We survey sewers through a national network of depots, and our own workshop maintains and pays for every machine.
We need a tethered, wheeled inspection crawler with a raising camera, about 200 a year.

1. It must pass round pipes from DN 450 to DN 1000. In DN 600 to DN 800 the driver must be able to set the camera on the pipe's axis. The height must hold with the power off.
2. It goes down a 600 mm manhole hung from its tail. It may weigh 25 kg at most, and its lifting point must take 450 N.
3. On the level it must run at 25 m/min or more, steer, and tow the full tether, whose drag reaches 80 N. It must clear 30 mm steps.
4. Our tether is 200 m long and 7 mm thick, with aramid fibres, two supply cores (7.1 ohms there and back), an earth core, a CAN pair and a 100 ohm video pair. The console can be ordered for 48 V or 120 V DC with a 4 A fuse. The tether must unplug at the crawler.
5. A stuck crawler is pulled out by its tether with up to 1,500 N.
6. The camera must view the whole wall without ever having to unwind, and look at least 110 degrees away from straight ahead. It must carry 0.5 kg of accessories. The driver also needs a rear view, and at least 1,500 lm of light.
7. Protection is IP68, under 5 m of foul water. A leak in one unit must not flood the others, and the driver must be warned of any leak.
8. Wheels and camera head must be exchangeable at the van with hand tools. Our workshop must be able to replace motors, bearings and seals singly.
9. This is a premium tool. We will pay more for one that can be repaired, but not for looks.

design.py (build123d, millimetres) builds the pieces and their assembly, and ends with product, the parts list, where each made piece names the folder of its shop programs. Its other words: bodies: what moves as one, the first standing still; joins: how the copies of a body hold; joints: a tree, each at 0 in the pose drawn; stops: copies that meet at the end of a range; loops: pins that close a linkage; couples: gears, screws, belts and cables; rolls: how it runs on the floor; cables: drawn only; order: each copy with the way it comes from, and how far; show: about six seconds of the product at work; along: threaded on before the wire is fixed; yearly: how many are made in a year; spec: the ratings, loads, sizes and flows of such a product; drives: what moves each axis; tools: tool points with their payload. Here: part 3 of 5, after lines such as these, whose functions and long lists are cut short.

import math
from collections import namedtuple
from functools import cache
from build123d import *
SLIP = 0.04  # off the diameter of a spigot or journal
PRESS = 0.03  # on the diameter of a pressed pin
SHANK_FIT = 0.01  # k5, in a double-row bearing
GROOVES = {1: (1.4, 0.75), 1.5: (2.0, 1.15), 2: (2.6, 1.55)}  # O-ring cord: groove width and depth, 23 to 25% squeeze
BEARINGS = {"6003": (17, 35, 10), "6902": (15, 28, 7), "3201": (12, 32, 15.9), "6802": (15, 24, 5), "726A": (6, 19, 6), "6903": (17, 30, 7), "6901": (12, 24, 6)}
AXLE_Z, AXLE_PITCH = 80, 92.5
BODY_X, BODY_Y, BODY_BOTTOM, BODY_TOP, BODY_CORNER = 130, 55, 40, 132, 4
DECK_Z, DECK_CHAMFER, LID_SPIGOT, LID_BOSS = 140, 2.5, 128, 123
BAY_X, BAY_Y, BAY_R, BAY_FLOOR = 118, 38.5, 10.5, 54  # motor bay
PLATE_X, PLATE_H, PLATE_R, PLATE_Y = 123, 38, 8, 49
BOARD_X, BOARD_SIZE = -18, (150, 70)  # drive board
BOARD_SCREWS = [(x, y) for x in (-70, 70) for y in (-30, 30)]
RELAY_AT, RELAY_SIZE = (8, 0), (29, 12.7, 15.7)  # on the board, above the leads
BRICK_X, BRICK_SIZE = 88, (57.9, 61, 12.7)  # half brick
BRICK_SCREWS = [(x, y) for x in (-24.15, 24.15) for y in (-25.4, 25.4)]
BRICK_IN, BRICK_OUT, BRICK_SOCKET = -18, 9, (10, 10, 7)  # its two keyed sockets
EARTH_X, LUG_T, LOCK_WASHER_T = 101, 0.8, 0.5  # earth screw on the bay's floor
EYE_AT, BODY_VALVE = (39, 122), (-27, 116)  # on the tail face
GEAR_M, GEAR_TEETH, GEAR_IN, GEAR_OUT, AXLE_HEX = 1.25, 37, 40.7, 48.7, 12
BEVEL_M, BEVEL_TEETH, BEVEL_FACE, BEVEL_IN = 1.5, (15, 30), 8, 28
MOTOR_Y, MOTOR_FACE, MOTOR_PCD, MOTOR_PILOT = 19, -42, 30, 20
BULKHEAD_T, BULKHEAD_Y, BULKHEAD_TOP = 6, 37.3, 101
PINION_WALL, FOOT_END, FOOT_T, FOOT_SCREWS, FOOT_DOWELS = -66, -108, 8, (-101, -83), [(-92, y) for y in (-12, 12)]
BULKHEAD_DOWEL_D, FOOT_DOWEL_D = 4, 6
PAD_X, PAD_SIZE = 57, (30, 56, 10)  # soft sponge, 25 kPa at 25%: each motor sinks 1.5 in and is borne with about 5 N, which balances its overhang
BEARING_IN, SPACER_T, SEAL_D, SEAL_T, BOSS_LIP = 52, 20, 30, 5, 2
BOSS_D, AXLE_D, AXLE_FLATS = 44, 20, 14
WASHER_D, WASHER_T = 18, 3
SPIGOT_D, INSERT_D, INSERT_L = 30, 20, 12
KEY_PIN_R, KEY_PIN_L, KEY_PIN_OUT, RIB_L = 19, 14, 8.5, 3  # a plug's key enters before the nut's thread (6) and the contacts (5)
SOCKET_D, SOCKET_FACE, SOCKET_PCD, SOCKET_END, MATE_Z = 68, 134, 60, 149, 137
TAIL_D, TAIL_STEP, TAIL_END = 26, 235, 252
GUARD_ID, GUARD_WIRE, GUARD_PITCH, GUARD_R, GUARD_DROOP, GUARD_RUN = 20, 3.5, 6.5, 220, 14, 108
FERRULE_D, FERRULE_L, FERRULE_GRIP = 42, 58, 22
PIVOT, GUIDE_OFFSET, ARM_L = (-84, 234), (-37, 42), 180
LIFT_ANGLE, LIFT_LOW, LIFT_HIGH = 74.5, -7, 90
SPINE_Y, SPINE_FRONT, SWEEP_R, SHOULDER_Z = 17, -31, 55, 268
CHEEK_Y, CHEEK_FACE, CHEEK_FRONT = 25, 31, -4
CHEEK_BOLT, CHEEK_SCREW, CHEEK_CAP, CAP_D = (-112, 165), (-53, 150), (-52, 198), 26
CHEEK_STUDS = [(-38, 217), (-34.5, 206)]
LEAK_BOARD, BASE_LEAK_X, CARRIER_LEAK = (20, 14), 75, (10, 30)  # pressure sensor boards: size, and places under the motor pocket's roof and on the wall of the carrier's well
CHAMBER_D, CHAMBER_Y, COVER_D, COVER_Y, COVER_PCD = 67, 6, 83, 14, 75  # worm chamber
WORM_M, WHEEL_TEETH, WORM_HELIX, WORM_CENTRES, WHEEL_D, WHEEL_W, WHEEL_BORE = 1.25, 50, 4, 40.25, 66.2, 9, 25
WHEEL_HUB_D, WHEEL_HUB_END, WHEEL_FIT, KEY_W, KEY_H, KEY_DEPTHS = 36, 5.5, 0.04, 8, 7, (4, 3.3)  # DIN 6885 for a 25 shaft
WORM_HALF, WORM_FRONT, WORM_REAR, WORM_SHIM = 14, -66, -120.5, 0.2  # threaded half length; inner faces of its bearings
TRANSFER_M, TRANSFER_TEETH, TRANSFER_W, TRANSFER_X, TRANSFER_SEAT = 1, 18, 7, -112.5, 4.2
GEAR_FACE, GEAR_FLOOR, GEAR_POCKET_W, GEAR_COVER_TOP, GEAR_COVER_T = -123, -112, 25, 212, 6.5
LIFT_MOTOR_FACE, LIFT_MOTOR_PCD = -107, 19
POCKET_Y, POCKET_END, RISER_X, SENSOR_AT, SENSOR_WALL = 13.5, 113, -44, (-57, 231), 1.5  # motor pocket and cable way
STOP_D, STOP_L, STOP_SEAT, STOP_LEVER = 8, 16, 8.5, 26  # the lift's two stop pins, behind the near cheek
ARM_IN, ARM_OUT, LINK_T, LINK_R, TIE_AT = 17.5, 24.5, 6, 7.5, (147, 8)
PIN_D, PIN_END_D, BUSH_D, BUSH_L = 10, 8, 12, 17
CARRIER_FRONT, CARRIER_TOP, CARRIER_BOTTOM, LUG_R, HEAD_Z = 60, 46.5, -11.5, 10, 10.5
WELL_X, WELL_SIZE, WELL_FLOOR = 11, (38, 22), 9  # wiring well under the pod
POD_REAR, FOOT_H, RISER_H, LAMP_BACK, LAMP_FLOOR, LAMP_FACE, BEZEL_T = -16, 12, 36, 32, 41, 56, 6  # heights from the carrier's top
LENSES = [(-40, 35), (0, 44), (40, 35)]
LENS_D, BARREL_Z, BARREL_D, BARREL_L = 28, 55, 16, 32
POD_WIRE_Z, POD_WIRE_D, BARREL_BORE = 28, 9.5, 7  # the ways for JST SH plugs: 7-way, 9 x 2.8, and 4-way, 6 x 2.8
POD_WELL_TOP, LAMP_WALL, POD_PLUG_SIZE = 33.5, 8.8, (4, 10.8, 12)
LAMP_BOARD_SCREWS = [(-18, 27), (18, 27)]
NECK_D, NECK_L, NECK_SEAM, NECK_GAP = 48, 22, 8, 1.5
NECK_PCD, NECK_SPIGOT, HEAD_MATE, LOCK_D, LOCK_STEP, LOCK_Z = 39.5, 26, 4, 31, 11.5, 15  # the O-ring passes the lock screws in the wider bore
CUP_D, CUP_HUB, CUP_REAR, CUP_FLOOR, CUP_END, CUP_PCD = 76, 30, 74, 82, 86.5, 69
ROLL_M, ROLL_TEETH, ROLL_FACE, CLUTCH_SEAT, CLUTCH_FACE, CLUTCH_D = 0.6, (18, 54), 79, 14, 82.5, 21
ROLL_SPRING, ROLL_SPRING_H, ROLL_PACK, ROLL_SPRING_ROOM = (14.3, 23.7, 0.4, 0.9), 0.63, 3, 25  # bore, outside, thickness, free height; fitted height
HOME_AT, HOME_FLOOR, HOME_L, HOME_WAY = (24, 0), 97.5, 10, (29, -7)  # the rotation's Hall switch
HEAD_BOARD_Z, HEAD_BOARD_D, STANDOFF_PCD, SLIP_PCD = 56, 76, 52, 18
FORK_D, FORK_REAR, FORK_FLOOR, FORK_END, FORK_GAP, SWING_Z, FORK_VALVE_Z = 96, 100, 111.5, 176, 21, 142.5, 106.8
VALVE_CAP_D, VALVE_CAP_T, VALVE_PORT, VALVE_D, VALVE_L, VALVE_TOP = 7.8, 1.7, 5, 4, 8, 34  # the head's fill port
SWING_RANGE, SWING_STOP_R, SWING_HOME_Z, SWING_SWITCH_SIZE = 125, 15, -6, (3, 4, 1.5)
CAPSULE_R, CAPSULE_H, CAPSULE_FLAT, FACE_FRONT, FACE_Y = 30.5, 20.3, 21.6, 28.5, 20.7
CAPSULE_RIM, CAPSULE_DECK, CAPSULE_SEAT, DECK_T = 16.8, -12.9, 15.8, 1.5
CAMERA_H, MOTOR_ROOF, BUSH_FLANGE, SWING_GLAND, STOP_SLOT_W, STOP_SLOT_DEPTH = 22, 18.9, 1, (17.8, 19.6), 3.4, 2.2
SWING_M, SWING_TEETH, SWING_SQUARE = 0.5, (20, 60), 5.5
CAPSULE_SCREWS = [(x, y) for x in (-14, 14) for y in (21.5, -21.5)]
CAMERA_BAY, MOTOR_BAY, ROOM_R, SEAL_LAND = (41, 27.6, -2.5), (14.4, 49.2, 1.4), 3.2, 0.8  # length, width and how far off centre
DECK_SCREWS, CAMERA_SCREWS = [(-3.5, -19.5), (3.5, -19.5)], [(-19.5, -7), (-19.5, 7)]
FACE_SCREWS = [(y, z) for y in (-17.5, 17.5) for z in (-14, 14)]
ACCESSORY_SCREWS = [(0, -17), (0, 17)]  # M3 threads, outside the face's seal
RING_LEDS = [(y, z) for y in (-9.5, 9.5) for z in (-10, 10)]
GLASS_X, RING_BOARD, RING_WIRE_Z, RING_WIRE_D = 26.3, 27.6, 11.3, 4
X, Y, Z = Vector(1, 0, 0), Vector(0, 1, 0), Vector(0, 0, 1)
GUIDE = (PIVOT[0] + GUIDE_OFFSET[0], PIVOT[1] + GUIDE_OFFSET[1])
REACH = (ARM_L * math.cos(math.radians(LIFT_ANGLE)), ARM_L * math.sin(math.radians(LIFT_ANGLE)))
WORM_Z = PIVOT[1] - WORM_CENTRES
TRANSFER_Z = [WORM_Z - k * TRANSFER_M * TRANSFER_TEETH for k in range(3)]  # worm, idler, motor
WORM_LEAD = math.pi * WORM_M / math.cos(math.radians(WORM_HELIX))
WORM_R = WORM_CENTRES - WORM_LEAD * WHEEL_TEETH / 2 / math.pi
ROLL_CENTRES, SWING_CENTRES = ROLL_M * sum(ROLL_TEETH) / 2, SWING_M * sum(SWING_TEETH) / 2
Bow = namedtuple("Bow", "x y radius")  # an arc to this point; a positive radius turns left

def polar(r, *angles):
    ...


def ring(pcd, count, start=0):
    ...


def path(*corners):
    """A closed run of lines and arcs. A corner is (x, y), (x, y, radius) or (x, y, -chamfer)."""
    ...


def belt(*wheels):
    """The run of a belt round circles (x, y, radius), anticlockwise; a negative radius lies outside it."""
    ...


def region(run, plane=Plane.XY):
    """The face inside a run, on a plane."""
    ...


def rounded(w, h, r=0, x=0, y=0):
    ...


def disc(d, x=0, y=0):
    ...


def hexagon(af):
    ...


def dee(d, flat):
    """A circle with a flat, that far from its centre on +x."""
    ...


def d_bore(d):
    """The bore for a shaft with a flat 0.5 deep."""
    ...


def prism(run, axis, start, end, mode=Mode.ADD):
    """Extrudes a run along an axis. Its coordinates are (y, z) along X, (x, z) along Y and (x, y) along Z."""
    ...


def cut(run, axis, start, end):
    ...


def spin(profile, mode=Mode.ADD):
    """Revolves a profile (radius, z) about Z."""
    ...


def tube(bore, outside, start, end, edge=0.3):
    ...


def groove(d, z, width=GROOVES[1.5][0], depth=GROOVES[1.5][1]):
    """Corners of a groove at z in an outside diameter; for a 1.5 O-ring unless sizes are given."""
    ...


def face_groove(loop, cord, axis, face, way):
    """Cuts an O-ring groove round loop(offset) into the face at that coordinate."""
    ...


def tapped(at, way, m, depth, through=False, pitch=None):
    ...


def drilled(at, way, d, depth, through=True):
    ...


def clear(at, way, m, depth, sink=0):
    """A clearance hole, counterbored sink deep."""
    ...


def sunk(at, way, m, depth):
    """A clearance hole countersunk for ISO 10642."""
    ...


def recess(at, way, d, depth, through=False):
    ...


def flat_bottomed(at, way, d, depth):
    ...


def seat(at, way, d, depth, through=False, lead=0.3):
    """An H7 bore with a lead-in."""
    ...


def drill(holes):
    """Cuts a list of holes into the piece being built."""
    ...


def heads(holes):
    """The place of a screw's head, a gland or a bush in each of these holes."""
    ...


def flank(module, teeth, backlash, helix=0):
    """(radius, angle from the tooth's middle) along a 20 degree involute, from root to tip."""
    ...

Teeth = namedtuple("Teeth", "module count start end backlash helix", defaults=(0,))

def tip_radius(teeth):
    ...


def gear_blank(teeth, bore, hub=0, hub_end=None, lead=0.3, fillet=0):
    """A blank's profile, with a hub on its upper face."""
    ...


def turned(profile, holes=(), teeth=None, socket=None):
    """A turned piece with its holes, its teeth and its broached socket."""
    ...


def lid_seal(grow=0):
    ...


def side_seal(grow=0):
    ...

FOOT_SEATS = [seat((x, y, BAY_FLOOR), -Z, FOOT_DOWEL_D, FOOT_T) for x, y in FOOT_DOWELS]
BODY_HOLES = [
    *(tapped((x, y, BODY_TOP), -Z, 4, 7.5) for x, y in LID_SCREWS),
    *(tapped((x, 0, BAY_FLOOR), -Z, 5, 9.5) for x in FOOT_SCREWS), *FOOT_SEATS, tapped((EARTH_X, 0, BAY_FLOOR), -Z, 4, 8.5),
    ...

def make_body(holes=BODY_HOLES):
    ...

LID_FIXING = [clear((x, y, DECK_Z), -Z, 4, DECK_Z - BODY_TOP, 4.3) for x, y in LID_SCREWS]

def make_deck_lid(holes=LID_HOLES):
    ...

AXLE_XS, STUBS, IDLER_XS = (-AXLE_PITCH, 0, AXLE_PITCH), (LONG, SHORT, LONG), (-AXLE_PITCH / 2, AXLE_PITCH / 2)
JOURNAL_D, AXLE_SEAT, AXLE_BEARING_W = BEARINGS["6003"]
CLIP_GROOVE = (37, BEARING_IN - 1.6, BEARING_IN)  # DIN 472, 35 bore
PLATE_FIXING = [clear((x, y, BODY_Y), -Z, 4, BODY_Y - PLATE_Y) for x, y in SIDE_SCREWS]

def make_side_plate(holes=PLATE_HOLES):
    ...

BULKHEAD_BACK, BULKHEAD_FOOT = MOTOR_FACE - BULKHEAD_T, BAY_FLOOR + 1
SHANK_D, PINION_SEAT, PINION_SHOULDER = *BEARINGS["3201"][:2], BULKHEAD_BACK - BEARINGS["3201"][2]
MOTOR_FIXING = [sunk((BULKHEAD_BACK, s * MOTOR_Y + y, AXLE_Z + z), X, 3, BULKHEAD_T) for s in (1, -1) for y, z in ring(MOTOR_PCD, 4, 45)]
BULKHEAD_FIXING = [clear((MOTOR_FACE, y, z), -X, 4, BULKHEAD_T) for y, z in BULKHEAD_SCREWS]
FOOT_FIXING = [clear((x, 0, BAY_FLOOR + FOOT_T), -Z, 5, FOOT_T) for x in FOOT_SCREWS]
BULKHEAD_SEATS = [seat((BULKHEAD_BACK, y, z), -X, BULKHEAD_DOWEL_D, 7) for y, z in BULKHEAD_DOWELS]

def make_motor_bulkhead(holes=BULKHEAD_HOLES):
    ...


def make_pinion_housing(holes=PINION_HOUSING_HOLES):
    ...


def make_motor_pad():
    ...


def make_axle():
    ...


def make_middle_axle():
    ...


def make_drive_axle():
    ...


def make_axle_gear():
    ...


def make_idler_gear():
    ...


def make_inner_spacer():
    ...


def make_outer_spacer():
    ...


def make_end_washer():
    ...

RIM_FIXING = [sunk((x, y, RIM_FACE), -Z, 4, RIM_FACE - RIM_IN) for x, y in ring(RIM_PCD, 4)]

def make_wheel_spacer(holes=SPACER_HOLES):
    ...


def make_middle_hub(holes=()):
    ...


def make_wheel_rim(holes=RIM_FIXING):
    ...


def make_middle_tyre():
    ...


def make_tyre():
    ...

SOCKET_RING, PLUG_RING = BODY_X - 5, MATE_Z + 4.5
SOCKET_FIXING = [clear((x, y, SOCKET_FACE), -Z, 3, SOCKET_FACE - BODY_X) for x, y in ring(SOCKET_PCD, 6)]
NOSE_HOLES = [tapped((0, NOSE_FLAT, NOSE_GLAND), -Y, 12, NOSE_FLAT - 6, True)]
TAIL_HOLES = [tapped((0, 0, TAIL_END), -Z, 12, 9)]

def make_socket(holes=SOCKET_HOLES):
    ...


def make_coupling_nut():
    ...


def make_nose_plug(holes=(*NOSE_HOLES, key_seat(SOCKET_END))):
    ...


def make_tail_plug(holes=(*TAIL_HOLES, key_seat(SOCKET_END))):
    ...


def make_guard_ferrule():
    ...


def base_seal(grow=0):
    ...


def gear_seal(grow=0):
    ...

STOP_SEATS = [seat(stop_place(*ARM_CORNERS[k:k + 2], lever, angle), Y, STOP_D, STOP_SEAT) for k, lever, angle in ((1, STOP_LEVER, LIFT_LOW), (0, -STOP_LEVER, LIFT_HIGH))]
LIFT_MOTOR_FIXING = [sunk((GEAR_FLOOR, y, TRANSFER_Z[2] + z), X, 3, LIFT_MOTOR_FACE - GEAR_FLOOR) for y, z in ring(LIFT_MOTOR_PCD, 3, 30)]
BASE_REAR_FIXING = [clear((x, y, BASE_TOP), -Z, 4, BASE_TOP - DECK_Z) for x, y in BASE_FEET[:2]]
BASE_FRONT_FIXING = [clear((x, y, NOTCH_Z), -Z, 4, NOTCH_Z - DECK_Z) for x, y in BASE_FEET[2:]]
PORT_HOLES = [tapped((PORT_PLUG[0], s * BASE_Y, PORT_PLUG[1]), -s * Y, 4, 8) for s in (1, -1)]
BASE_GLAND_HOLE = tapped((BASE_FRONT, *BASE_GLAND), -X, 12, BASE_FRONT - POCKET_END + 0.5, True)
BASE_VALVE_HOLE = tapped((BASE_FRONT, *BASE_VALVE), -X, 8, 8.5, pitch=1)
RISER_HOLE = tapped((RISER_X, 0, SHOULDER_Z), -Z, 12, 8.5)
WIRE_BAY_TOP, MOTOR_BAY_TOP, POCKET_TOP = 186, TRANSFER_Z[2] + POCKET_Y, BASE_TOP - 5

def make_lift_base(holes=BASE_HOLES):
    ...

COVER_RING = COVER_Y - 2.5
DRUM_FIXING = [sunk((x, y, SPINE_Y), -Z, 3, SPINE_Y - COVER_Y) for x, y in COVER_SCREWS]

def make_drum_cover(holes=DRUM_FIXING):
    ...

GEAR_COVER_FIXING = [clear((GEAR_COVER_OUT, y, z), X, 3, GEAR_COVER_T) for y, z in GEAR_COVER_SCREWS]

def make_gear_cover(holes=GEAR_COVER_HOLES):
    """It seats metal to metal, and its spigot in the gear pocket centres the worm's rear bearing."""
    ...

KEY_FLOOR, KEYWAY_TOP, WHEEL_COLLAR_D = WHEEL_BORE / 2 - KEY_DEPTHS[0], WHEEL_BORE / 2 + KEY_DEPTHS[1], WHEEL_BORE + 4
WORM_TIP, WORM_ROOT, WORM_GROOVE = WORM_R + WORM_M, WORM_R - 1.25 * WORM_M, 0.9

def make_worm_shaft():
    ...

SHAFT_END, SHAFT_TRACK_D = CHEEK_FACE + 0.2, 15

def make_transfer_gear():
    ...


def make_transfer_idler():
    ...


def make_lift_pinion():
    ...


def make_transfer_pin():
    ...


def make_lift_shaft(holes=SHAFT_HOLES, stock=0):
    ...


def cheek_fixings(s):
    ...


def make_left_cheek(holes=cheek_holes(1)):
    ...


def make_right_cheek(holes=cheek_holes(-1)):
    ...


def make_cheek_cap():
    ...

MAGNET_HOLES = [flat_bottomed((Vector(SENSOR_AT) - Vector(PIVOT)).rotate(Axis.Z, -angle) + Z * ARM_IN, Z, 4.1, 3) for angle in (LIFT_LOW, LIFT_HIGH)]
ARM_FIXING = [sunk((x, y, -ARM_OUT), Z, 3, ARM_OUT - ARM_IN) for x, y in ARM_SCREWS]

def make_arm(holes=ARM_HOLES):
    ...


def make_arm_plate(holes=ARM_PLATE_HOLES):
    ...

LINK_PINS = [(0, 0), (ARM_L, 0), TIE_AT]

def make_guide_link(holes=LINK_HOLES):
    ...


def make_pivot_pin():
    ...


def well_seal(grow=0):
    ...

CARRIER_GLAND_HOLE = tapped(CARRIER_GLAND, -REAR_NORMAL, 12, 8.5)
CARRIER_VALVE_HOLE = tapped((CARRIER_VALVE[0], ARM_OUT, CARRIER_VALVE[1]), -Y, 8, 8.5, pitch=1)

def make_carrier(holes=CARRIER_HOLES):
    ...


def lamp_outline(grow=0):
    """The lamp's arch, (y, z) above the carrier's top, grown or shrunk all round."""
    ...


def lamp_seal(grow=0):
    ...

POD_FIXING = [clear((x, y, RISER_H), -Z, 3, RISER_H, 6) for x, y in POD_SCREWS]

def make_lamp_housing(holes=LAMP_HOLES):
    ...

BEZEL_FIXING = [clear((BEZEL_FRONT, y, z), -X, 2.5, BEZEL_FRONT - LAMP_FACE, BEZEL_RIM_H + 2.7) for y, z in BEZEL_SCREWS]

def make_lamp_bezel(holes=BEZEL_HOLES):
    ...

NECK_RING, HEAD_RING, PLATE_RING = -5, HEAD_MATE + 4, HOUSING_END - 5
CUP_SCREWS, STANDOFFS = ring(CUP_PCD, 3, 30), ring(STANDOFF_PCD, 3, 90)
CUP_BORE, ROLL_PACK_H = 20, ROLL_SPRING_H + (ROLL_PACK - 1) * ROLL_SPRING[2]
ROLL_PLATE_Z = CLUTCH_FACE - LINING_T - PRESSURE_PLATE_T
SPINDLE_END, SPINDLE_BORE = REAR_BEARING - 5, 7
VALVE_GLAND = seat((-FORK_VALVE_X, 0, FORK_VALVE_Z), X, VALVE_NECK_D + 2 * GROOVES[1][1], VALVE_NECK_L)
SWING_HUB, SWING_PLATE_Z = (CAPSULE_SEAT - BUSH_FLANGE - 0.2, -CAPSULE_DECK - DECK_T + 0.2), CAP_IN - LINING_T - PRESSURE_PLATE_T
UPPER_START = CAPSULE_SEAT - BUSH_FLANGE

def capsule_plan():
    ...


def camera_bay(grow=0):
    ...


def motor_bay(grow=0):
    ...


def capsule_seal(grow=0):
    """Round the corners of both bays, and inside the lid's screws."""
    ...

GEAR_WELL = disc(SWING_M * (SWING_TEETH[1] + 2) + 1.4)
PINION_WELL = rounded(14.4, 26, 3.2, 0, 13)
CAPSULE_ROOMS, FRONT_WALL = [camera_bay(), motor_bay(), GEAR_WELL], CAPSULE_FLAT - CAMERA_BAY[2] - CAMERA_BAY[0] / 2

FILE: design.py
def trunnion_seat(s):
    """The bore for bush and O-ring, and its lip, from inside."""
    return [seat((0, 0, s * CAPSULE_SEAT), s * Z, 10, SWING_GLAND[1] - CAPSULE_SEAT), recess((0, 0, s * SWING_GLAND[1]), s * Z, 8.4, CAPSULE_H - SWING_GLAND[1], True)]


def stop_slot():
    """The stop screw's tip meets an end of this arc at each end of the swing."""
    half = STOP_SLOT_W / 2
    end = 180 - SWING_RANGE + math.degrees((half - 1.5) / SWING_STOP_R)
    outer, inner = (polar(SWING_STOP_R + s * half, end, 180, -end) for s in (1, -1))
    return [*(Bow(*p, SWING_STOP_R + half) for p in outer[1:]), Bow(*inner[2], half), *(Bow(*p, half - SWING_STOP_R) for p in inner[1::-1]), Bow(*outer[0], half)]


DECK_HOLES = [tapped((x, y, CAPSULE_DECK), -Z, 2, 4.2) for x, y in DECK_SCREWS]
SWING_MAGNET_HOLE = drilled((-CAPSULE_R, 0, SWING_HOME_Z), X, 4.1, 3.2, False)  # the magnet faces a Hall switch in the fork when the camera looks ahead
CAPSULE_HOLES = [
    *trunnion_seat(-1),
    *(tapped((x, y, CAPSULE_RIM), -Z, 2, 5.4) for x, y in CAPSULE_SCREWS),
    *DECK_HOLES, SWING_MAGNET_HOLE,
    *(flat_bottomed((x, y, CAPSULE_DECK), -Z, 4.6, 2.4) for x, y in CAMERA_SCREWS),
    *(tapped((CAPSULE_FLAT, y, z), -X, 2, 4.6) for y, z in FACE_SCREWS),
    recess((CAPSULE_FLAT, 0, 0), -X, 16, FRONT_WALL, True), drilled((CAPSULE_FLAT, 0, RING_WIRE_Z), -X, RING_WIRE_D, FRONT_WALL),
]


def make_capsule(holes=CAPSULE_HOLES):
    with BuildPart() as capsule:
        prism(capsule_plan(), "Z", -CAPSULE_H, CAPSULE_RIM)
        for room in CAPSULE_ROOMS:
            cut(room, "Z", CAPSULE_DECK, CAPSULE_RIM)
        cut(GEAR_WELL, "Z", -CAPSULE_SEAT, CAPSULE_DECK)
        cut(PINION_WELL, "Z", -CAPSULE_SEAT, CAPSULE_DECK)
        cut(stop_slot(), "Z", -CAPSULE_H, STOP_SLOT_DEPTH - CAPSULE_H)
        face_groove(capsule_seal, 1.5, "Z", CAPSULE_RIM, -1)
        drill(holes)
    return capsule.part


# Lid and face seat metal to metal, each over an O-ring that runs inside its screws
CAPSULE_FIXING = [clear((x, y, CAPSULE_H), -Z, 2, CAPSULE_H - CAPSULE_RIM, 2.1) for x, y in CAPSULE_SCREWS]
CAPSULE_LID_HOLES = [*CAPSULE_FIXING, *trunnion_seat(1)]
MOTOR_NICHE = rounded(14.4, 12, 3.2, 0, SWING_CENTRES)


def make_capsule_lid(holes=CAPSULE_LID_HOLES):
    with BuildPart() as lid:
        prism(capsule_plan(), "Z", CAPSULE_RIM, CAPSULE_H)
        prism(camera_bay(-0.04), "Z", CAPSULE_SEAT, CAPSULE_RIM)
        cut(MOTOR_NICHE, "Z", CAPSULE_RIM, MOTOR_ROOF)
        drill(holes)
    return lid.part


def face_pocket(grow=0):
    return rounded(RING_BOARD + 0.4 + 2 * grow, RING_BOARD + 0.4 + 2 * grow, 3 + grow)


def face_seal(grow=0):
    return face_pocket(SEAL_LAND + GROOVES[1][0] / 2 + grow)


FACE_FLOOR = GLASS_X - 1.7
FACE_FIXING = [clear((FACE_FRONT, y, z), -X, 2, FACE_FRONT - CAPSULE_FLAT, 5.5) for y, z in FACE_SCREWS]
FACE_HOLES = [*FACE_FIXING, *(tapped((FACE_FRONT, y, z), -X, 3, 4) for y, z in ACCESSORY_SCREWS), *(hole for (y, z), d in [((0, 0), 18), *((at, 6) for at in RING_LEDS)]
                              for hole in (recess((FACE_FRONT, y, z), -X, d + 0.2, FACE_FRONT - GLASS_X), recess((GLASS_X, y, z), -X, 0.8 * d, GLASS_X - FACE_FLOOR, True)))]


def make_capsule_face(holes=FACE_HOLES):
    with BuildPart() as face:
        prism(disc(2 * CAPSULE_R), "Z", -CAPSULE_H, CAPSULE_H)
        prism(rounded(2 * FACE_Y, 2 * CAPSULE_H), "X", CAPSULE_FLAT, FACE_FRONT, Mode.INTERSECT)
        cut(face_pocket(), "X", CAPSULE_FLAT, FACE_FLOOR)
        face_groove(face_seal, 1, "X", CAPSULE_FLAT, 1)
        drill(holes)
    return face.part


SWING_MOTOR_FIXING = [sunk((x, SWING_CENTRES, 0), Z, 1.6, DECK_T) for x in (-4.5, 4.5)]
CAMERA_FIXING = [clear((x, y, 0), Z, 2, DECK_T) for x, y in CAMERA_SCREWS]
DECK_FIXING = [clear((x, y, DECK_T), -Z, 2, DECK_T) for x, y in DECK_SCREWS]
SWING_HUB_D = 10


def make_camera_deck(holes=SWING_MOTOR_FIXING):
    """Its middle hole holds the swing gear in line until the trunnion is in."""
    with BuildPart() as deck:
        for room in (camera_bay(-0.2), motor_bay(-0.2)):
            prism(room, "Z", 0, DECK_T)
        drill([*holes, *CAMERA_FIXING, *DECK_FIXING, drilled((0, SWING_CENTRES, 0), Z, 4.1, DECK_T), drilled((0, 0, 0), Z, SWING_HUB_D + 0.5, DECK_T)])
    return deck.part


SWING_WHEEL_TEETH = Teeth(SWING_M, SWING_TEETH[1], 0.2 - CAPSULE_SEAT, CAPSULE_DECK - 0.2, 0.05)
SWING_PINION_TEETH = SWING_WHEEL_TEETH._replace(count=SWING_TEETH[0])
SWING_PILOT_R, SWING_TIP_R = SWING_SQUARE / 2 - 0.1, tip_radius(SWING_WHEEL_TEETH)
SWING_GEAR = path((SWING_PILOT_R, -SWING_HUB[0], -0.7), (6.5, -SWING_HUB[0]), (6.5, SWING_WHEEL_TEETH.start), (SWING_TIP_R, SWING_WHEEL_TEETH.start), (SWING_TIP_R, SWING_WHEEL_TEETH.end),
                  (SWING_HUB_D / 2, SWING_WHEEL_TEETH.end), (SWING_HUB_D / 2, -SWING_HUB[1], -0.3), (SWING_PILOT_R, -SWING_HUB[1]))
SWING_PINION = gear_blank(SWING_PINION_TEETH, 2, lead=0)


def make_swing_gear():
    return turned(SWING_GEAR, teeth=SWING_WHEEL_TEETH, socket=rounded(SWING_SQUARE, SWING_SQUARE))


def make_swing_pinion():
    return turned(SWING_PINION, teeth=SWING_PINION_TEETH, socket=d_bore(3))


# ================================================================ bare circuit boards
def board(outline, cutouts, thickness=1.6):
    with BuildPart() as laminate:
        prism(outline, "Z", 0, thickness)
        for cutout in cutouts:
            cut(cutout, "Z", 0, thickness)
    return laminate.part


def notched(run, d, y):
    """An outline that is symmetric about x = 0, with a notch down from its top to a half circle at y."""
    half, r = len(run) // 2, d / 2
    return [*run[:half], (r, run[half][1]), (r, y), Bow(0, y - r, -r), Bow(-r, y, -r), (-r, run[half][1]), *run[half:]]


SLIP_SCREWS = ring(SLIP_PCD, 2)
DRIVE_LAMINATE = rounded(*BOARD_SIZE, 3), [disc(3.2, x, y) for x, y in BOARD_SCREWS]
HEAD_LAMINATE = disc(HEAD_BOARD_D), [disc(13), disc(18, 0, -ROLL_CENTRES), disc(5, -HOME_WAY[0], HOME_WAY[1]), *(disc(3.2, x, y) for x, y in STANDOFFS), *(disc(2.2, x, y) for x, y in SLIP_SCREWS)]
# The lamp board lies on the housing's anodised floor in heat paste
LAMP_LAMINATE = notched(lamp_outline(-LAMP_WALL - 0.5), BARREL_BORE, BARREL_Z), [disc(POD_WIRE_D, 0, POD_WIRE_Z), *(disc(3.2, x, y) for x, y in LAMP_BOARD_SCREWS)]
RING_LAMINATE = rounded(RING_BOARD, RING_BOARD, 3), [disc(15)], 1.0
LEAK_LAMINATE = rounded(*LEAK_BOARD, 1), []


def make_drive_board():
    return board(*DRIVE_LAMINATE)


def make_head_board():
    return board(*HEAD_LAMINATE)


def make_lamp_board():
    return board(*LAMP_LAMINATE)


def make_ring_board():
    return board(*RING_LAMINATE)


def make_leak_board():
    return board(*LEAK_LAMINATE)


# ================================================================ bought parts, to their catalogue sizes
SCREW_HEADS = {"ISO4762": {1.6: (3, 1.6), 2: (3.8, 2), 2.5: (4.5, 2.5), 3: (5.5, 3), 4: (7, 4), 5: (8.5, 5)}, "ISO7380": {3: (5.7, 1.65), 4: (7.6, 2.2), 5: (9.5, 2.75), 8: (14, 4.4)}}


@cache
def screw(name):
    standard, size = name.split()
    m, length = map(float, size[1:].split("x"))
    r, top, key = m / 2, 0, 0.62 * m
    tip = [(0, -length), (r, -length, -0.1 * m)]
    if standard == "ISO10642":
        run = path(*tip, (r, -0.62 * m), (1.12 * m, 0), (0, 0))
    elif standard == "ISO4026":
        run, key = path(*tip, (r, 0), (0, 0)), 0.5 * m
    else:
        d, top = SCREW_HEADS[standard][m]
        run = path(*tip, (r, 0), (d / 2, 0), (d / 2, top, -0.1 * m), (0, top))
        key = 0.8 * m if standard == "ISO4762" else key
        if standard == "ISO7380":
            run = [*path(*tip, (r, 0), (d / 2, 0), (d / 2, 0.15 * top)), Bow(0.2 * d, top, 0.55 * d), (0, top)]
    with BuildPart() as bolt:
        spin(run)
        cut(hexagon(key), "Z", top - 0.48 * m, top)
    return bolt.part


@cache
def sleeve(bore, outside, length, edge=0):
    """A bush, race, shim, washer, pane or magnet, standing on z = 0."""
    return turned(tube(bore, outside, 0, length, edge))


def inner_ring(name):
    bore, outside, width = BEARINGS[name]
    return sleeve(bore, bore + 0.32 * (outside - bore), width, 0.15)


def outer_ring(name):
    bore, outside, width = BEARINGS[name]
    return sleeve(bore + 0.32 * (outside - bore) + 0.5, outside, width, 0.15)


@cache
def lip_seal(bore, outside, width):
    r, R = bore / 2, outside / 2
    return turned([(r + 0.8, width), (r + 0.8, 0.6 * width), (r - 0.1, 0.35 * width), (r - 0.1, 0.25 * width), (r + 1.2, 0.2), (r + 1.6, 0.6 * width), (R - 1, 0.6 * width), (R - 1, 0), (R, 0), (R, width)])

@cache
def twin_seal(bore, outside, width):
    """A rotary seal with a lip each way."""
    r, R = bore / 2, outside / 2
    half = [(r + 0.6, 0.5), (r - 0.3, 0.25), (r - 0.3, 0.15), (r + 1, 0.05), (r + 1.4, 0.35), (R - 1, 0.35), (R - 1, 0), (R, 0)]
    return turned([(x, share * width) for x, share in half] + [(x, (1 - share) * width) for x, share in half[:0:-1]])


@cache
def o_ring(bore, cord=1.5):
    return Solid.make_torus((bore + cord) / 2, cord / 2)


@cache
def o_loop(loop, cord):
    """An O-ring as it lies in a face groove."""
    line = region(loop()).outer_wire()
    return Solid.sweep(Face(Wire.make_circle(cord / 2, Plane(line @ 0, z_dir=line % 0))), line)


@cache
def circlip(bore, outside, thickness):
    with BuildPart() as clip:
        spin(tube(bore, outside, 0, thickness, 0))
        cut(rounded(outside, bore / 6, 0, outside / 2), "Z", 0, thickness)
    return clip.part


@cache
def disc_spring(bore, outside, thickness, height):
    """Standing on its inner edge."""
    return turned([(bore / 2, 0), (outside / 2, height - thickness), (outside / 2, height), (bore / 2, thickness)])


def dowel(d, length):
    return sleeve(0, d, length, 0.1 * d)


@cache
def swing_bush():
    return turned([(4, UPPER_START), (6, UPPER_START), (6, CAPSULE_SEAT), (5, CAPSULE_SEAT), (5, SWING_GLAND[0]), (4.25, SWING_GLAND[0]), (4, SWING_GLAND[0] - 0.25)])


def worm_wheel():
    """Throated: each gap is what the worm's thread sweeps out as the two roll together."""
    slope, rise, throat = math.tan(math.radians(20)), WORM_LEAD / 2 / math.pi, WORM_R - WORM_M

    def flank_point(z, side, share):
        reach = (1 - share) * math.sqrt((WORM_TIP + 0.3) ** 2 - z**2) + share * (WORM_ROOT - 0.2)
        r = math.hypot(reach, z)
        along = side * ((WORM_LEAD - WORM_GROOVE + 0.12) / 2 - (r - WORM_ROOT) * slope) + rise * math.asin(z / r)
        contact = (reach - WORM_R) / (side * slope * reach / r + rise * z / r**2)
        return Vector(WORM_CENTRES - reach, contact, z).rotate(Axis.Z, math.degrees((along - contact) / (WORM_CENTRES - WORM_R)))

    def section(z):
        left, right = ([flank_point(z, side, k / 4) for k in range(5)] for side in (1, -1))
        return Wire([Edge.make_spline(left), Edge.make_line(left[-1], right[-1]), Edge.make_spline(right[::-1]), Edge.make_line(right[0], left[0])])

    gap = Solid.make_loft([section(k * (WHEEL_W / 4 + 0.1)) for k in range(-2, 3)])
    edge = math.sqrt(throat**2 - (WORM_CENTRES - WHEEL_D / 2) ** 2)
    with BuildPart() as wheel:
        spin([(WHEEL_BORE / 2, -WHEEL_W / 2), (WHEEL_D / 2, -WHEEL_W / 2), (WHEEL_D / 2, -edge), Bow(WHEEL_D / 2, edge, -throat), (WHEEL_D / 2, WHEEL_W / 2),
              (WHEEL_HUB_D / 2, WHEEL_W / 2), (WHEEL_HUB_D / 2, WHEEL_HUB_END), (WHEEL_BORE / 2, WHEEL_HUB_END)])
        add([Rot(0, 0, (k + 0.5) * 360 / WHEEL_TEETH) * gap for k in range(WHEEL_TEETH)], mode=Mode.SUBTRACT)
        cut(rounded(KEYWAY_TOP, KEY_W, 0, KEYWAY_TOP / 2), "Z", -WHEEL_W / 2, WHEEL_HUB_END)
    return wheel.part


def earth_lug():
    with BuildPart() as lug:
        prism(belt((0, 0, 4), (-9, 0, 1.5)), "Z", 0, LUG_T)
        prism(disc(3.4, 0, 1.7), "X", -12, -6)
        cut(disc(4.3), "Z", 0, LUG_T)
    return lug.part


@cache
def gland():
    with BuildPart() as body:
        spin(path((3.7, -6), (6, -6), (6, 5), (7, 5), (7, 14, 3), (3.7, 14)))
        prism(hexagon(14), "Z", 0, 3)
        prism(hexagon(14.1), "Z", 5, 10)
        cut(disc(7.4), "Z", -6, 14)
    return body.part


@cache
def fill_valve():
    with BuildPart() as valve:
        spin(path((0, -6), (4, -6), (4, 4), (4.8, 4), (4.8, 12, 2), (0, 12)))
        prism(hexagon(11), "Z", 0, 3)
    return valve.part


def valve_cartridge():
    """Its top is at z = 0; a push on the poppet's stem lets the gas out."""
    r = (VALVE_D + PRESS) / 2
    return turned(path((0, 1 - VALVE_L), (1.2, 1 - VALVE_L), (1.2, -VALVE_L), (r, -VALVE_L, -0.3), (r, 0, -0.2), (1.2, 0), (1.2, -3), (0.5, -3), (0.5, 0), (0, 0)))


@cache
def eye_bolt():
    with BuildPart() as eye:
        spin(path((0, -7), (3, -7), (3, 0), (8, 0), (8, 3), (5, 6), (0, 6)))
        with Locations(Location((0, 0, 14.5), (90, 0, 0))):
            Torus(11, 3)
    return eye.part


@cache
def insert(pins):
    """A keyed twelve-way connector insert; it mates at z = 0, the receptacle below and the pins' carrier above."""
    contacts, rib = ring(13, 9) + ring(5, 3), rounded(4, 3.1, 1.55, INSERT_D / 2 - 0.5)
    with BuildPart() as body:
        if pins:
            spin(tube(0, INSERT_D - 0.1, 0.2, 0.2 + INSERT_L))
            for x, y in contacts:
                prism(disc(1.2, x, y), "Z", -5, 0.2)
            prism(rounded(2, 1.4, 0, 0, 8.7), "Z", -3, 0.2)
            prism(rib, "Z", 0.2, 0.2 + RIB_L)
        else:
            spin(tube(0, INSERT_D - 0.1, -INSERT_L, 0))
            prism(rib, "Z", -RIB_L, 0)
            drill(recess((x, y, 0), -Z, 1.25, 6) for x, y in contacts)
            cut(rounded(2.1, 4, 0, 0, 9.9), "Z", -3.5, 0)
    return body.part


Motor = namedtuple("Motor", "stages pilot shaft screws m")  # stages: (diameter, length) back from the face
DRIVE_MOTOR = Motor([(36, 50), (35, 70), (30, 14)], (MOTOR_PILOT - SLIP, 2), (8, 22), ring(MOTOR_PCD, 4, 45), 3)
LIFT_MOTOR = Motor([(26, 32), (25, 38), (22, 8)], (11 - SLIP, 2), (6, 13), ring(LIFT_MOTOR_PCD, 3, 30), 3)
ROLL_MOTOR = Motor([(16, 26.3), (17, 16.7), (15, 1.5)], (6 - SLIP, 1), (3, 7), ring(12, 2), 2)
SWING_MOTOR = Motor([(None, 30)], (4, 0.7), (3, 4.1), ring(9, 2), 1.6)


def motor_holes(motor):
    return [tapped((x, y, 0), -Z, motor.m, 2.2 * motor.m, True) for x, y in motor.screws]


def motor_case(motor):
    with BuildPart() as case:
        back = 0
        for d, length in motor.stages:
            prism(disc(d) if d else rounded(12.6, 10, 1), "Z", back - length, back)
            back -= length
        prism(disc(motor.pilot[0]), "Z", 0, motor.pilot[1])
        cut(disc(motor.shaft[0] + 0.06), "Z", -6, motor.pilot[1])
        drill(motor_holes(motor))
    return case.part


def motor_shaft(motor):
    d, length = motor.shaft
    with BuildPart() as shaft:
        spin(tube(0, d, -5.9, length, 0.2))
        cut(rounded(2 if motor is DRIVE_MOTOR else 1, d, 0, d / 2), "Z", motor.pilot[1] + 0.5, length)
    return shaft.part


@cache
def bevel_gear(k):
    """Pinion (0) or wheel (1) of the straight bevel set: apex at the origin, teeth toward +z, a gap on +x."""
    teeth, mate = BEVEL_TEETH[k], BEVEL_TEETH[1 - k]
    cone, length = math.atan2(teeth, mate), BEVEL_M * math.hypot(teeth, mate) / 2
    along, out = Vector(math.sin(cone), 0, math.cos(cone)), Vector(math.cos(cone), 0, -math.sin(cone))
    toe, virtual = 1 - BEVEL_FACE / length, teeth / math.cos(cone)
    at = lambda height, f=1: ((p := (along * length + out * height) * f).X, p.Z)
    back = GEAR_IN - MOTOR_Y if k else PINION_SHOULDER + AXLE_PITCH
    front = BEVEL_IN - MOTOR_Y if k else at(-2.5, toe)[1]
    heel, hub = at(-3), 15 if k else 8
    gap = []
    for r, a in flank(BEVEL_M, virtual, 0.15):
        a = math.pi / virtual - a
        gap.append(along * length + out * (r * math.cos(a) - BEVEL_M * virtual / 2) + Y * (r * math.sin(a)))
    gap.append(gap[-1] + out * 0.8)
    gap += [Vector(p.X, -p.Y, p.Z) for p in gap[::-1]]
    with BuildPart() as gear:
        spin([(0, front), (at(-2.5, toe)[0], front), at(-2.5, toe), at(BEVEL_M, toe), at(BEVEL_M), heel, (hub, heel[1]), (hub, back), (0, back)])
        space = Solid.make_loft([Wire.make_polygon([p * f for p in gap]) for f in (toe - 0.1, 1.08)], True)
        add([Rot(0, 0, 360 * n / teeth) * space for n in range(teeth)], mode=Mode.SUBTRACT)
        if k:
            cut(hexagon(AXLE_HEX), "Z", front, back)
        else:
            clip, shank = BULKHEAD_BACK + AXLE_PITCH, SHANK_D + SHANK_FIT
            spin(path((0, back), (shank / 2, back), *groove(shank, clip + 0.55, 1.1, (shank - 11.5) / 2), (shank / 2, clip + 2.5, -0.3), (0, clip + 2.5)))
            cut(dee(8 + 2 * SLIP, 3 + SLIP), "Z", back - 0.6, clip + 2.5)
    return gear.part


def guard_line(s):
    """Place and heading of the guard's centre line, s beyond the tail plug's end."""
    bent = min(max(s, 0), GUARD_R * math.radians(GUARD_DROOP))
    heading = Vector(0, -math.sin(bent / GUARD_R), math.cos(bent / GUARD_R))
    return Vector(0, GUARD_R * (heading.Z - 1), TAIL_END - GUARD_R * heading.Y) + heading * (s - bent), heading


GUARD_END = GUARD_R * math.radians(GUARD_DROOP) + GUARD_RUN


def guard_spring():
    """Close wound at both ends, and drooping under the tether's weight."""
    s, points, k = TAIL_STEP - TAIL_END + GUARD_WIRE / 2 + 0.02, [], 0
    while s < GUARD_END - GUARD_WIRE / 2 - 0.1:
        centre, heading = guard_line(s)
        points.append(centre + (X * math.cos(k * math.pi / 8) + heading.cross(X) * math.sin(k * math.pi / 8)) * (GUARD_ID + GUARD_WIRE) / 2)
        s, k = s + (GUARD_PITCH if 0 < s < GUARD_END - 55 else GUARD_WIRE + 0.5) / 16, k + 1
    wire = Edge.make_spline(points)
    return Solid.sweep(Face(Wire.make_circle(GUARD_WIRE / 2, Plane(wire @ 0, z_dir=wire % 0))), Wire([wire]), is_frenet=True)


def converter():
    with BuildPart() as brick:
        prism(rounded(*BRICK_SIZE[:2], 2), "Z", -BRICK_SIZE[2], 0)
        for y in (BRICK_IN, BRICK_OUT):
            prism(rounded(*BRICK_SOCKET[:2], 0.5, 0, y), "Z", -BRICK_SIZE[2] - BRICK_SOCKET[2], -BRICK_SIZE[2])
        drill(clear((x, y, 0), -Z, 3, BRICK_SIZE[2]) for x, y in BRICK_SCREWS)
    return brick.part


@cache
def standoff():
    with BuildPart() as post:
        prism(hexagon(5.5), "Z", 0, CUP_REAR - HEAD_BOARD_Z)
        prism(disc(3), "Z", -5, 0)
        cut(disc(3), "Z", CUP_REAR - HEAD_BOARD_Z - 6, CUP_REAR - HEAD_BOARD_Z)
    return post.part


SLIP_HOLES = [tapped((x, y, 0), Z, 2, 2.4, True) for x, y in SLIP_SCREWS]


def slip_stator():
    return turned(path((0, -20), (6.25, -20), (6.25, 0), (12, 0), (12, 2.4), (SPINDLE_BORE / 2 + 0.03, 2.4), (SPINDLE_BORE / 2 + 0.03, -3), (0, -3)), SLIP_HOLES)


def slip_rotor():
    """Its flat lets the air through between fork and housing."""
    with BuildPart() as rotor:
        prism(dee(SPINDLE_BORE - SLIP, 2.9), "Z", -2.9, 10.1)
    return rotor.part


FORK_PLUG_AT, FORK_PLUG_SIZE = (7.5, 7), (17, 10, 4)


def cased(size):
    """A small plug or sensor; it hangs from z = 0."""
    with BuildPart() as case:
        prism(rounded(*size[:2], 0.5), "Z", -size[2], 0)
    return case.part


CAMERA_TOP = CAPSULE_DECK + DECK_T + CAMERA_H
CAMERA_HOLES = [tapped((x, y, CAPSULE_DECK + DECK_T), Z, 2, 4.5, True) for x, y in CAMERA_SCREWS]


def zoom_camera():
    with BuildPart() as camera:
        prism(rounded(38, 26, 2.5, -3.5), "Z", CAPSULE_DECK + DECK_T, CAMERA_TOP)
        prism(disc(15), "X", 15.5, 17.6)
        cut(disc(11), "X", 16, 17.6)
        drill(CAMERA_HOLES)
    return camera.part


@cache
def reflector():
    return turned([(4.5, 0), (6, 0), (13, LAMP_FACE - LAMP_FLOOR - 1.7), (12, LAMP_FACE - LAMP_FLOOR - 1.7)])


def parallel_key():
    with BuildPart() as key:
        prism(rounded(KEY_H, KEY_W, 0, KEY_FLOOR + KEY_H / 2), "Z", -WHEEL_W / 2, WHEEL_HUB_END)
    return key.part


# ================================================================ places
def frame(origin, z, x=None):
    return Plane(origin, x_dir=x, z_dir=z).location


def up(z):
    return Pos(0, 0, z)


def on(place, holes):
    return [place * head for head in heads(holes)]


SIDES = (1, -1)  # left, right
HERE, FLIP = Location(), Rot(180, 0, 0)
ARM_WAY = Vector(REACH[0], 0, REACH[1]).normalized()
WRIST = Vector(PIVOT[0] + REACH[0], 0, PIVOT[1] + REACH[1])
HEAD_AT = WRIST + (CARRIER_FRONT, 0, HEAD_Z)
PLATES = [frame((0, 0, AXLE_Z), s * Y, -s * X) for s in SIDES]
AXLES = [frame((x, 0, AXLE_Z), s * Y, -s * X) for s in SIDES for x in AXLE_XS]
IDLERS = [frame((x, 0, AXLE_Z), s * Y, -s * X) for s in SIDES for x in IDLER_XS]
AXLE_STUBS = list(zip(AXLES, 2 * STUBS))
REAR, MIDDLE, FRONT, LARGE = AXLES[0::3], AXLES[1::3], AXLES[2::3], [AXLES[k] for k in (0, 2, 3, 5)]
MOTORS = [frame((MOTOR_FACE, s * MOTOR_Y, AXLE_Z), -X, -s * Y) for s in SIDES]
NOSE, TAIL = ENDS = [frame((0, 0, AXLE_Z), s * X, s * Y) for s in SIDES]
DRIVE_BOARD, BRICK = Pos(BOARD_X, 0, LID_BOSS) * FLIP, Pos(BRICK_X, 0, LID_SPIGOT)
ARM, LINKS = (frame((x, 0, z), -Y, ARM_WAY) for x, z in (PIVOT, GUIDE))
SHAFT, DRUM = frame((PIVOT[0], 0, PIVOT[1]), Y, ARM_WAY), frame((PIVOT[0], 0, PIVOT[1]), Y, -X)
WORM, WORM_TURN = frame((PIVOT[0], 0, WORM_Z), X, Z), -(90 + LIFT_ANGLE) * WHEEL_TEETH % 360
LIFT_DRIVE = frame((LIFT_MOTOR_FACE, 0, TRANSFER_Z[2]), -X, -Y)
PINS = [ARM * Pos(ARM_L, 0), *(LINKS * Pos(x, y) for x, y in LINK_PINS)]
PIN_ENDS = [pin * turn * up(ARM_OUT if pin is PINS[0] else ARM_IN + LINK_T) for pin in PINS for turn in (HERE, FLIP)]
END_WASHERS = [*(axle_at * up(BEVEL_IN if axle_at in REAR else GEAR_IN) * FLIP for axle_at in AXLES), *(SHAFT * turn * up(SHAFT_END) for turn in (HERE, FLIP)),
               *(idler_at * up(GEAR_IN) * FLIP for idler_at in IDLERS)]
CARRIER, POD = Pos(WRIST), Pos(WRIST + Z * CARRIER_TOP)
LAMP_BOARD, BARREL = POD * frame((LAMP_FLOOR, 0, 0), X, Y), POD * frame((LAMP_BACK, 0, BARREL_Z), -X)
HEAD, CAPSULE = frame(HEAD_AT, X, Y), Pos(HEAD_AT + X * SWING_Z)
HEAD_BOARD, ROLL_DRIVE = HEAD * frame((0, 0, HEAD_BOARD_Z), -Z, -X), HEAD * Pos(0, -ROLL_CENTRES, ROLL_FACE)
TRUNNIONS = [CAPSULE, CAPSULE * FLIP]
DECK, SWING_DRIVE = CAPSULE * up(CAPSULE_DECK), CAPSULE * Pos(0, SWING_CENTRES, CAPSULE_DECK + DECK_T) * FLIP
FACE = CAPSULE * frame((0, 0, 0), X, Y)
GLAND_PLACES = [*on(NOSE, NOSE_HOLES), *on(TAIL, TAIL_HOLES), *heads([BASE_GLAND_HOLE, RISER_HOLE]), *on(CARRIER, [CARRIER_GLAND_HOLE])]
MATINGS = [NOSE * up(MATE_Z), TAIL * up(MATE_Z + 0.2) * FLIP, HEAD * up(HEAD_MATE)]  # the live side of each has the socket contacts
POD_PLUG = POD * Pos(WELL_X + (WELL_SIZE[0] - POD_PLUG_SIZE[0]) / 2, 0, -1)
LEAK_BOARDS = [Pos(BASE_LEAK_X, 0, POCKET_TOP - 1.6), CARRIER * frame((CARRIER_LEAK[0], -WELL_SIZE[1] / 2, CARRIER_LEAK[1]), Y, X)]
ROLL_PACKS = [HEAD * up(ROLL_PLATE_Z - ROLL_PACK_H) * turn * up(-ROLL_PACK_H - (ROLL_SPRING[3] - ROLL_SPRING_H) / 2) for turn in (HERE, FLIP)]
VALVE_PORT_AT = on(HEAD, [VALVE_GLAND])[0]

if __name__ == "__main__":
    make = cache(lambda function: function())  # one shape for all copies of a piece
    assembly = Compound(children=[
        HERE * make_body(),  # Body-1
        HERE * make_deck_lid(),  # Deck lid-1
        up(BODY_TOP - 0.775) * o_loop(lid_seal, 2),  # Lid O-ring-1
        *[p * screw("ISO4762 M4x10") for p in heads(LID_FIXING)],  # Lid screw
        *[p * make(make_side_plate) for p in PLATES],  # Side plate
        *[p * Pos(0, -AXLE_Z, PLATE_Y - 0.775) * o_loop(side_seal, 2) for p in PLATES],  # Side O-ring
        *[p * screw("ISO7380 M4x12") for plate in PLATES for p in on(plate, PLATE_FIXING)],  # Side screw
        HERE * make_pinion_housing(),  # Pinion housing-1
        *[p * up(-FOOT_T) * dowel(FOOT_DOWEL_D, 2 * FOOT_T) for p in heads(FOOT_SEATS)],  # Foot dowel
        *[p * screw("ISO4762 M5x16") for p in heads(FOOT_FIXING)],  # Foot screw
        *[p * up(BULKHEAD_T) * inner_ring("3201") for p in MOTORS],  # Pinion bearing inner
        *[p * up(BULKHEAD_T) * outer_ring("3201") for p in MOTORS],  # Pinion bearing outer
        *[p * up(BULKHEAD_T - 1) * circlip(11.5, 15.5, 1) for p in MOTORS],  # Pinion circlip
        HERE * make_motor_bulkhead(),  # Motor bulkhead-1
        *[p * up(-7) * dowel(BULKHEAD_DOWEL_D, 12) for p in heads(BULKHEAD_SEATS)],  # Bulkhead dowel
        *[p * screw("ISO4762 M4x14") for p in heads(BULKHEAD_FIXING)],  # Bulkhead screw
        Pos(PAD_X, 0, BAY_FLOOR) * make_motor_pad(),  # Motor pad-1
        Pos(EARTH_X, 0, BAY_FLOOR) * earth_lug(),  # Earth lug-1
        Pos(EARTH_X, 0, BAY_FLOOR + LUG_T) * sleeve(4.3, 8, LOCK_WASHER_T),  # Earth lock washer-1
        Pos(EARTH_X, 0, BAY_FLOOR + LUG_T + LOCK_WASHER_T) * screw("ISO4762 M4x8"),  # Earth screw-1
        *[p * motor_case(DRIVE_MOTOR) for p in MOTORS],  # Drive motor
        *[p * motor_shaft(DRIVE_MOTOR) for p in MOTORS],  # Drive motor shaft
        *[p * screw("ISO10642 M3x10") for p in heads(MOTOR_FIXING)],  # Drive motor screw
        *[frame((-AXLE_PITCH, s * MOTOR_Y, AXLE_Z), X, -s * Y) * bevel_gear(0) for s in SIDES],  # Bevel pinion
        *[p * up(MOTOR_Y) * bevel_gear(1) for p in REAR],  # Bevel wheel
        *[p * make(make_drive_axle) for p in REAR],  # Drive axle
        *[p * make(make_middle_axle) for p in MIDDLE],  # Middle axle
        *[p * make(make_axle) for p in FRONT],  # Axle
        *[p * make(make_axle_gear) for p in AXLES],  # Axle gear
        *[p * make(make_end_washer) for p in END_WASHERS],  # End washer
        *[p * up(WASHER_T) * screw("ISO10642 M4x12") for p in END_WASHERS],  # End screw
        *[p * up(z) * inner_ring("6003") for p, stub in AXLE_STUBS for z in (BEARING_IN, stub.collar - AXLE_BEARING_W)],  # Axle bearing inner
        *[p * up(z) * outer_ring("6003") for p, stub in AXLE_STUBS for z in (BEARING_IN, stub.collar - AXLE_BEARING_W)],  # Axle bearing outer
        *[p * up(BEARING_IN + AXLE_BEARING_W) * make(make_inner_spacer) for p in LARGE],  # Inner spacer
        *[p * up(BEARING_IN + AXLE_BEARING_W) * make(make_outer_spacer) for p in LARGE],  # Outer spacer
        *[p * up(BEARING_IN - 1.5) * circlip(30.5, CLIP_GROOVE[0], 1.5) for p in AXLES],  # Circlip
        *[p * up(stub.boss - BOSS_LIP) * FLIP * lip_seal(AXLE_D, SEAL_D, SEAL_T) for p, stub in AXLE_STUBS],  # Axle seal
        *[p * up(stub.boss - BOSS_LIP - 2 * SEAL_T) * lip_seal(AXLE_D, SEAL_D, SEAL_T) for p, stub in AXLE_STUBS],  # Pressure seal
        *[p * make(make_idler_gear) for p in IDLERS],  # Idler gear
        *[p * up(GEAR_IN) * inner_ring("6902") for p in IDLERS],  # Idler bearing inner
        *[p * up(GEAR_IN) * outer_ring("6902") for p in IDLERS],  # Idler bearing outer
        *[p * make(make_wheel_spacer) for p in LARGE],  # Wheel spacer
        *[p * make(make_wheel_rim) for p in LARGE],  # Wheel rim
        *[p * make(make_tyre) for p in LARGE],  # Tyre
        *[p * screw("ISO10642 M4x45") for wheel in LARGE for p in on(wheel, RIM_FIXING)],  # Rim screw
        *[p * make(make_middle_hub) for p in MIDDLE],  # Middle hub
        *[p * make(make_middle_tyre) for p in MIDDLE],  # Middle tyre
        *[p * up(stub.web) * screw("ISO7380 M8x16") for p, stub in AXLE_STUBS],  # Wheel screw
        DRIVE_BOARD * make_drive_board(),  # Drive board-1
        DRIVE_BOARD * Pos(*RELAY_AT, 1.6) * FLIP * cased(RELAY_SIZE),  # Brake relay-1
        BRICK * converter(),  # Converter-1
        *[BRICK * Pos(x, y, -BRICK_SIZE[2]) * FLIP * screw("ISO4762 M3x20") for x, y in BRICK_SCREWS],  # Converter screw
        *[p * make(make_socket) for p in ENDS],  # Socket
        *[p * screw("ISO7380 M3x10") for end in ENDS for p in on(end, SOCKET_FIXING)],  # Socket screw
        *[p * make(make_coupling_nut) for p in ENDS],  # Coupling nut
        NOSE * make_nose_plug(),  # Nose plug-1
        TAIL * make_tail_plug(),  # Tail plug-1
        *[p * o_ring(27.5) for p in (*(end * up(z) for z in (SOCKET_RING, PLUG_RING) for end in ENDS), HEAD * up(HEAD_RING))],  # Spigot O-ring
        *[p * Pos(KEY_PIN_R, 0, z - KEY_PIN_OUT) * dowel(3, KEY_PIN_L) for p, z in ((NOSE, SOCKET_END), (TAIL, SOCKET_END), (HEAD, NECK_L))],  # Key pin
        *[p * insert(False) for p in MATINGS],  # Socket insert
        *[p * insert(True) for p in MATINGS],  # Pin insert
        *[p * gland() for p in GLAND_PLACES],  # Gland
        TAIL * guard_spring(),  # Guard spring-1
        TAIL * frame(*guard_line(GUARD_END - FERRULE_GRIP), X) * make_guard_ferrule(),  # Guard ferrule-1
        frame((-BODY_X, *EYE_AT), -X, Y - Z) * eye_bolt(),  # Lifting eye-1
        *[p * fill_valve() for p in heads([BODY_HOLES[-1], BASE_VALVE_HOLE]) + on(CARRIER, [CARRIER_VALVE_HOLE])],  # Fill valve
        HERE * make_lift_base(),  # Lift base-1
        up(DECK_Z + 0.775) * o_loop(base_seal, 2),  # Base O-ring-1
        *[p * screw("ISO4762 M4x40") for p in heads(BASE_REAR_FIXING)],  # Base rear screw
        *[p * screw("ISO4762 M4x30") for p in heads(BASE_FRONT_FIXING)],  # Base front screw
        *[p * screw("ISO4026 M4x5") for p in heads(PORT_HOLES)],  # Port plug
        DRUM * make_drum_cover(),  # Drum cover-1
        DRUM * up(COVER_RING) * o_ring(64.5),  # Drum O-ring-1
        *[p * screw("ISO10642 M3x8") for p in on(DRUM, DRUM_FIXING)],  # Drum screw
        SHAFT * make_lift_shaft(),  # Lift shaft-1
        SHAFT * parallel_key(),  # Wheel key-1
        SHAFT * worm_wheel(),  # Worm wheel-1
        *[p * up(-3) * sleeve(0, 4, 3) for p in on(ARM, MAGNET_HOLES)],  # Limit magnet
        frame((SENSOR_AT[0], SENSOR_WALL - SPINE_Y, SENSOR_AT[1]), Y) * sleeve(0, 11.8, HOME_L),  # Limit switch-1
        *[p * up(-STOP_SEAT) * dowel(STOP_D, STOP_L) for p in heads(STOP_SEATS)],  # Lift stop
        *[DRUM * turn * up(CHAMBER_Y) * inner_ring("6802") for turn in (HERE, FLIP)],  # Shaft bearing inner
        *[DRUM * turn * up(CHAMBER_Y) * outer_ring("6802") for turn in (HERE, FLIP)],  # Shaft bearing outer
        *[DRUM * turn * up(SPINE_Y) * FLIP * twin_seal(SHAFT_TRACK_D, 22, 4) for turn in (HERE, FLIP)],  # Shaft seal
        WORM * Rot(0, 0, WORM_TURN) * make_worm_shaft(),  # Worm shaft-1
        *[WORM * up(x - PIVOT[0]) * inner_ring("726A") for x in (WORM_FRONT, WORM_REAR - 6)],  # Worm bearing inner
        *[WORM * up(x - PIVOT[0]) * outer_ring("726A") for x in (WORM_FRONT, WORM_REAR - 6)],  # Worm bearing outer
        WORM * up(WORM_REAR - 6 - WORM_SHIM - PIVOT[0]) * sleeve(13, 18.9, WORM_SHIM),  # Worm shim-1
        frame((TRANSFER_X, 0, WORM_Z), -X, Z) * Rot(0, 0, -WORM_TURN) * make_transfer_gear(),  # Transfer gear-1
        frame((TRANSFER_X + 0.3, 0, TRANSFER_Z[1]), -X, Z) * Rot(0, 0, WORM_TURN + 180 / TRANSFER_TEETH) * make_transfer_idler(),  # Transfer idler-1
        frame((GEAR_FLOOR - 0.5, 0, TRANSFER_Z[2]), -X, Z) * Rot(0, 0, -WORM_TURN) * make_lift_pinion(),  # Lift pinion-1
        frame((GEAR_FLOOR, 0, TRANSFER_Z[1]), -X) * make_transfer_pin(),  # Transfer pin-1
        LIFT_DRIVE * motor_case(LIFT_MOTOR),  # Lift motor-1
        frame(LIFT_DRIVE.position, -X, Z) * Rot(0, 0, -WORM_TURN) * motor_shaft(LIFT_MOTOR),  # Lift motor shaft-1
        *[p * screw("ISO10642 M3x10") for p in heads(LIFT_MOTOR_FIXING)],  # Lift motor screw
        HERE * make_gear_cover(),  # Gear cover-1
        frame((GEAR_FACE + 0.575, 0, 0), X, Y) * o_loop(gear_seal, 1.5),  # Gear O-ring-1
        *[p * screw("ISO7380 M3x12") for p in heads(GEAR_COVER_FIXING)],  # Gear cover screw
        HERE * make_left_cheek(),  # Left cheek-1
        HERE * make_right_cheek(),  # Right cheek-1
        *[p * screw("ISO4762 M5x12") for p in heads(cheek_fixings(s)[0] for s in SIDES)],  # Cheek bolt
        *[p * screw("ISO10642 M4x14") for p in heads(cheek_fixings(s)[1] for s in SIDES)],  # Cheek screw

        *[frame((x, s * (CHEEK_Y + 5.8), z), s * Y) * screw("ISO4026 M4x6") for s in SIDES for x, z in CHEEK_STUDS],  # Side play screw
        *[frame((CHEEK_CAP[0], 0, CHEEK_CAP[1]), s * Y) * make(make_cheek_cap) for s in SIDES],  # Cheek cap
        *[DRUM * turn * up(CHEEK_Y) * sleeve(PIN_D, BUSH_D, CHEEK_FACE - CHEEK_Y, 0.25) for turn in (HERE, FLIP)],  # Cheek bush
        ARM * make_arm(),  # Arm-1
        ARM * make_arm_plate(),  # Arm plate-1
        *[p * screw("ISO10642 M3x14") for p in on(ARM, ARM_FIXING)],  # Arm screw
        *[LINKS * up(z) * make(make_guide_link) for z in (-ARM_IN - LINK_T, ARM_IN)],  # Guide link
        *[p * make(make_pivot_pin) for p in PINS],  # Pivot pin
        *[p * turn * up(ARM_IN - 0.2 - BUSH_L) * sleeve(PIN_D, BUSH_D, BUSH_L, 0.25) for p in PINS[:3] for turn in (HERE, FLIP)],  # Pivot bush
        *[p * sleeve(4.3, 12, 1.6) for p in PIN_ENDS],  # Pin washer
        *[p * up(1.6) * screw("ISO7380 M4x8") for p in PIN_ENDS],  # Pin screw
        CARRIER * make_carrier(),  # Carrier-1
        POD * make_lamp_housing(),  # Lamp housing-1
        POD * up(-0.575) * o_loop(well_seal, 1.5),  # Pod O-ring-1
        *[p * screw("ISO4762 M3x35") for p in on(POD, POD_FIXING)],  # Pod screw
        POD_PLUG * cased(POD_PLUG_SIZE),  # Pod plug-1
        *[p * make(make_leak_board) for p in LEAK_BOARDS],  # Leak board
        POD * make_lamp_bezel(),  # Lamp bezel-1
        LAMP_BOARD * up(LAMP_FACE - LAMP_FLOOR - 0.575) * o_loop(lamp_seal, 1.5),  # Lamp O-ring-1
        *[p * screw("ISO4762 M2.5x8") for p in on(POD, BEZEL_FIXING)],  # Bezel screw
        *[LAMP_BOARD * Pos(y, z, LAMP_FACE - LAMP_FLOOR) * sleeve(0, LENS_D, 3) for y, z in LENSES],  # Lamp window
        LAMP_BOARD * make_lamp_board(),  # Lamp board-1
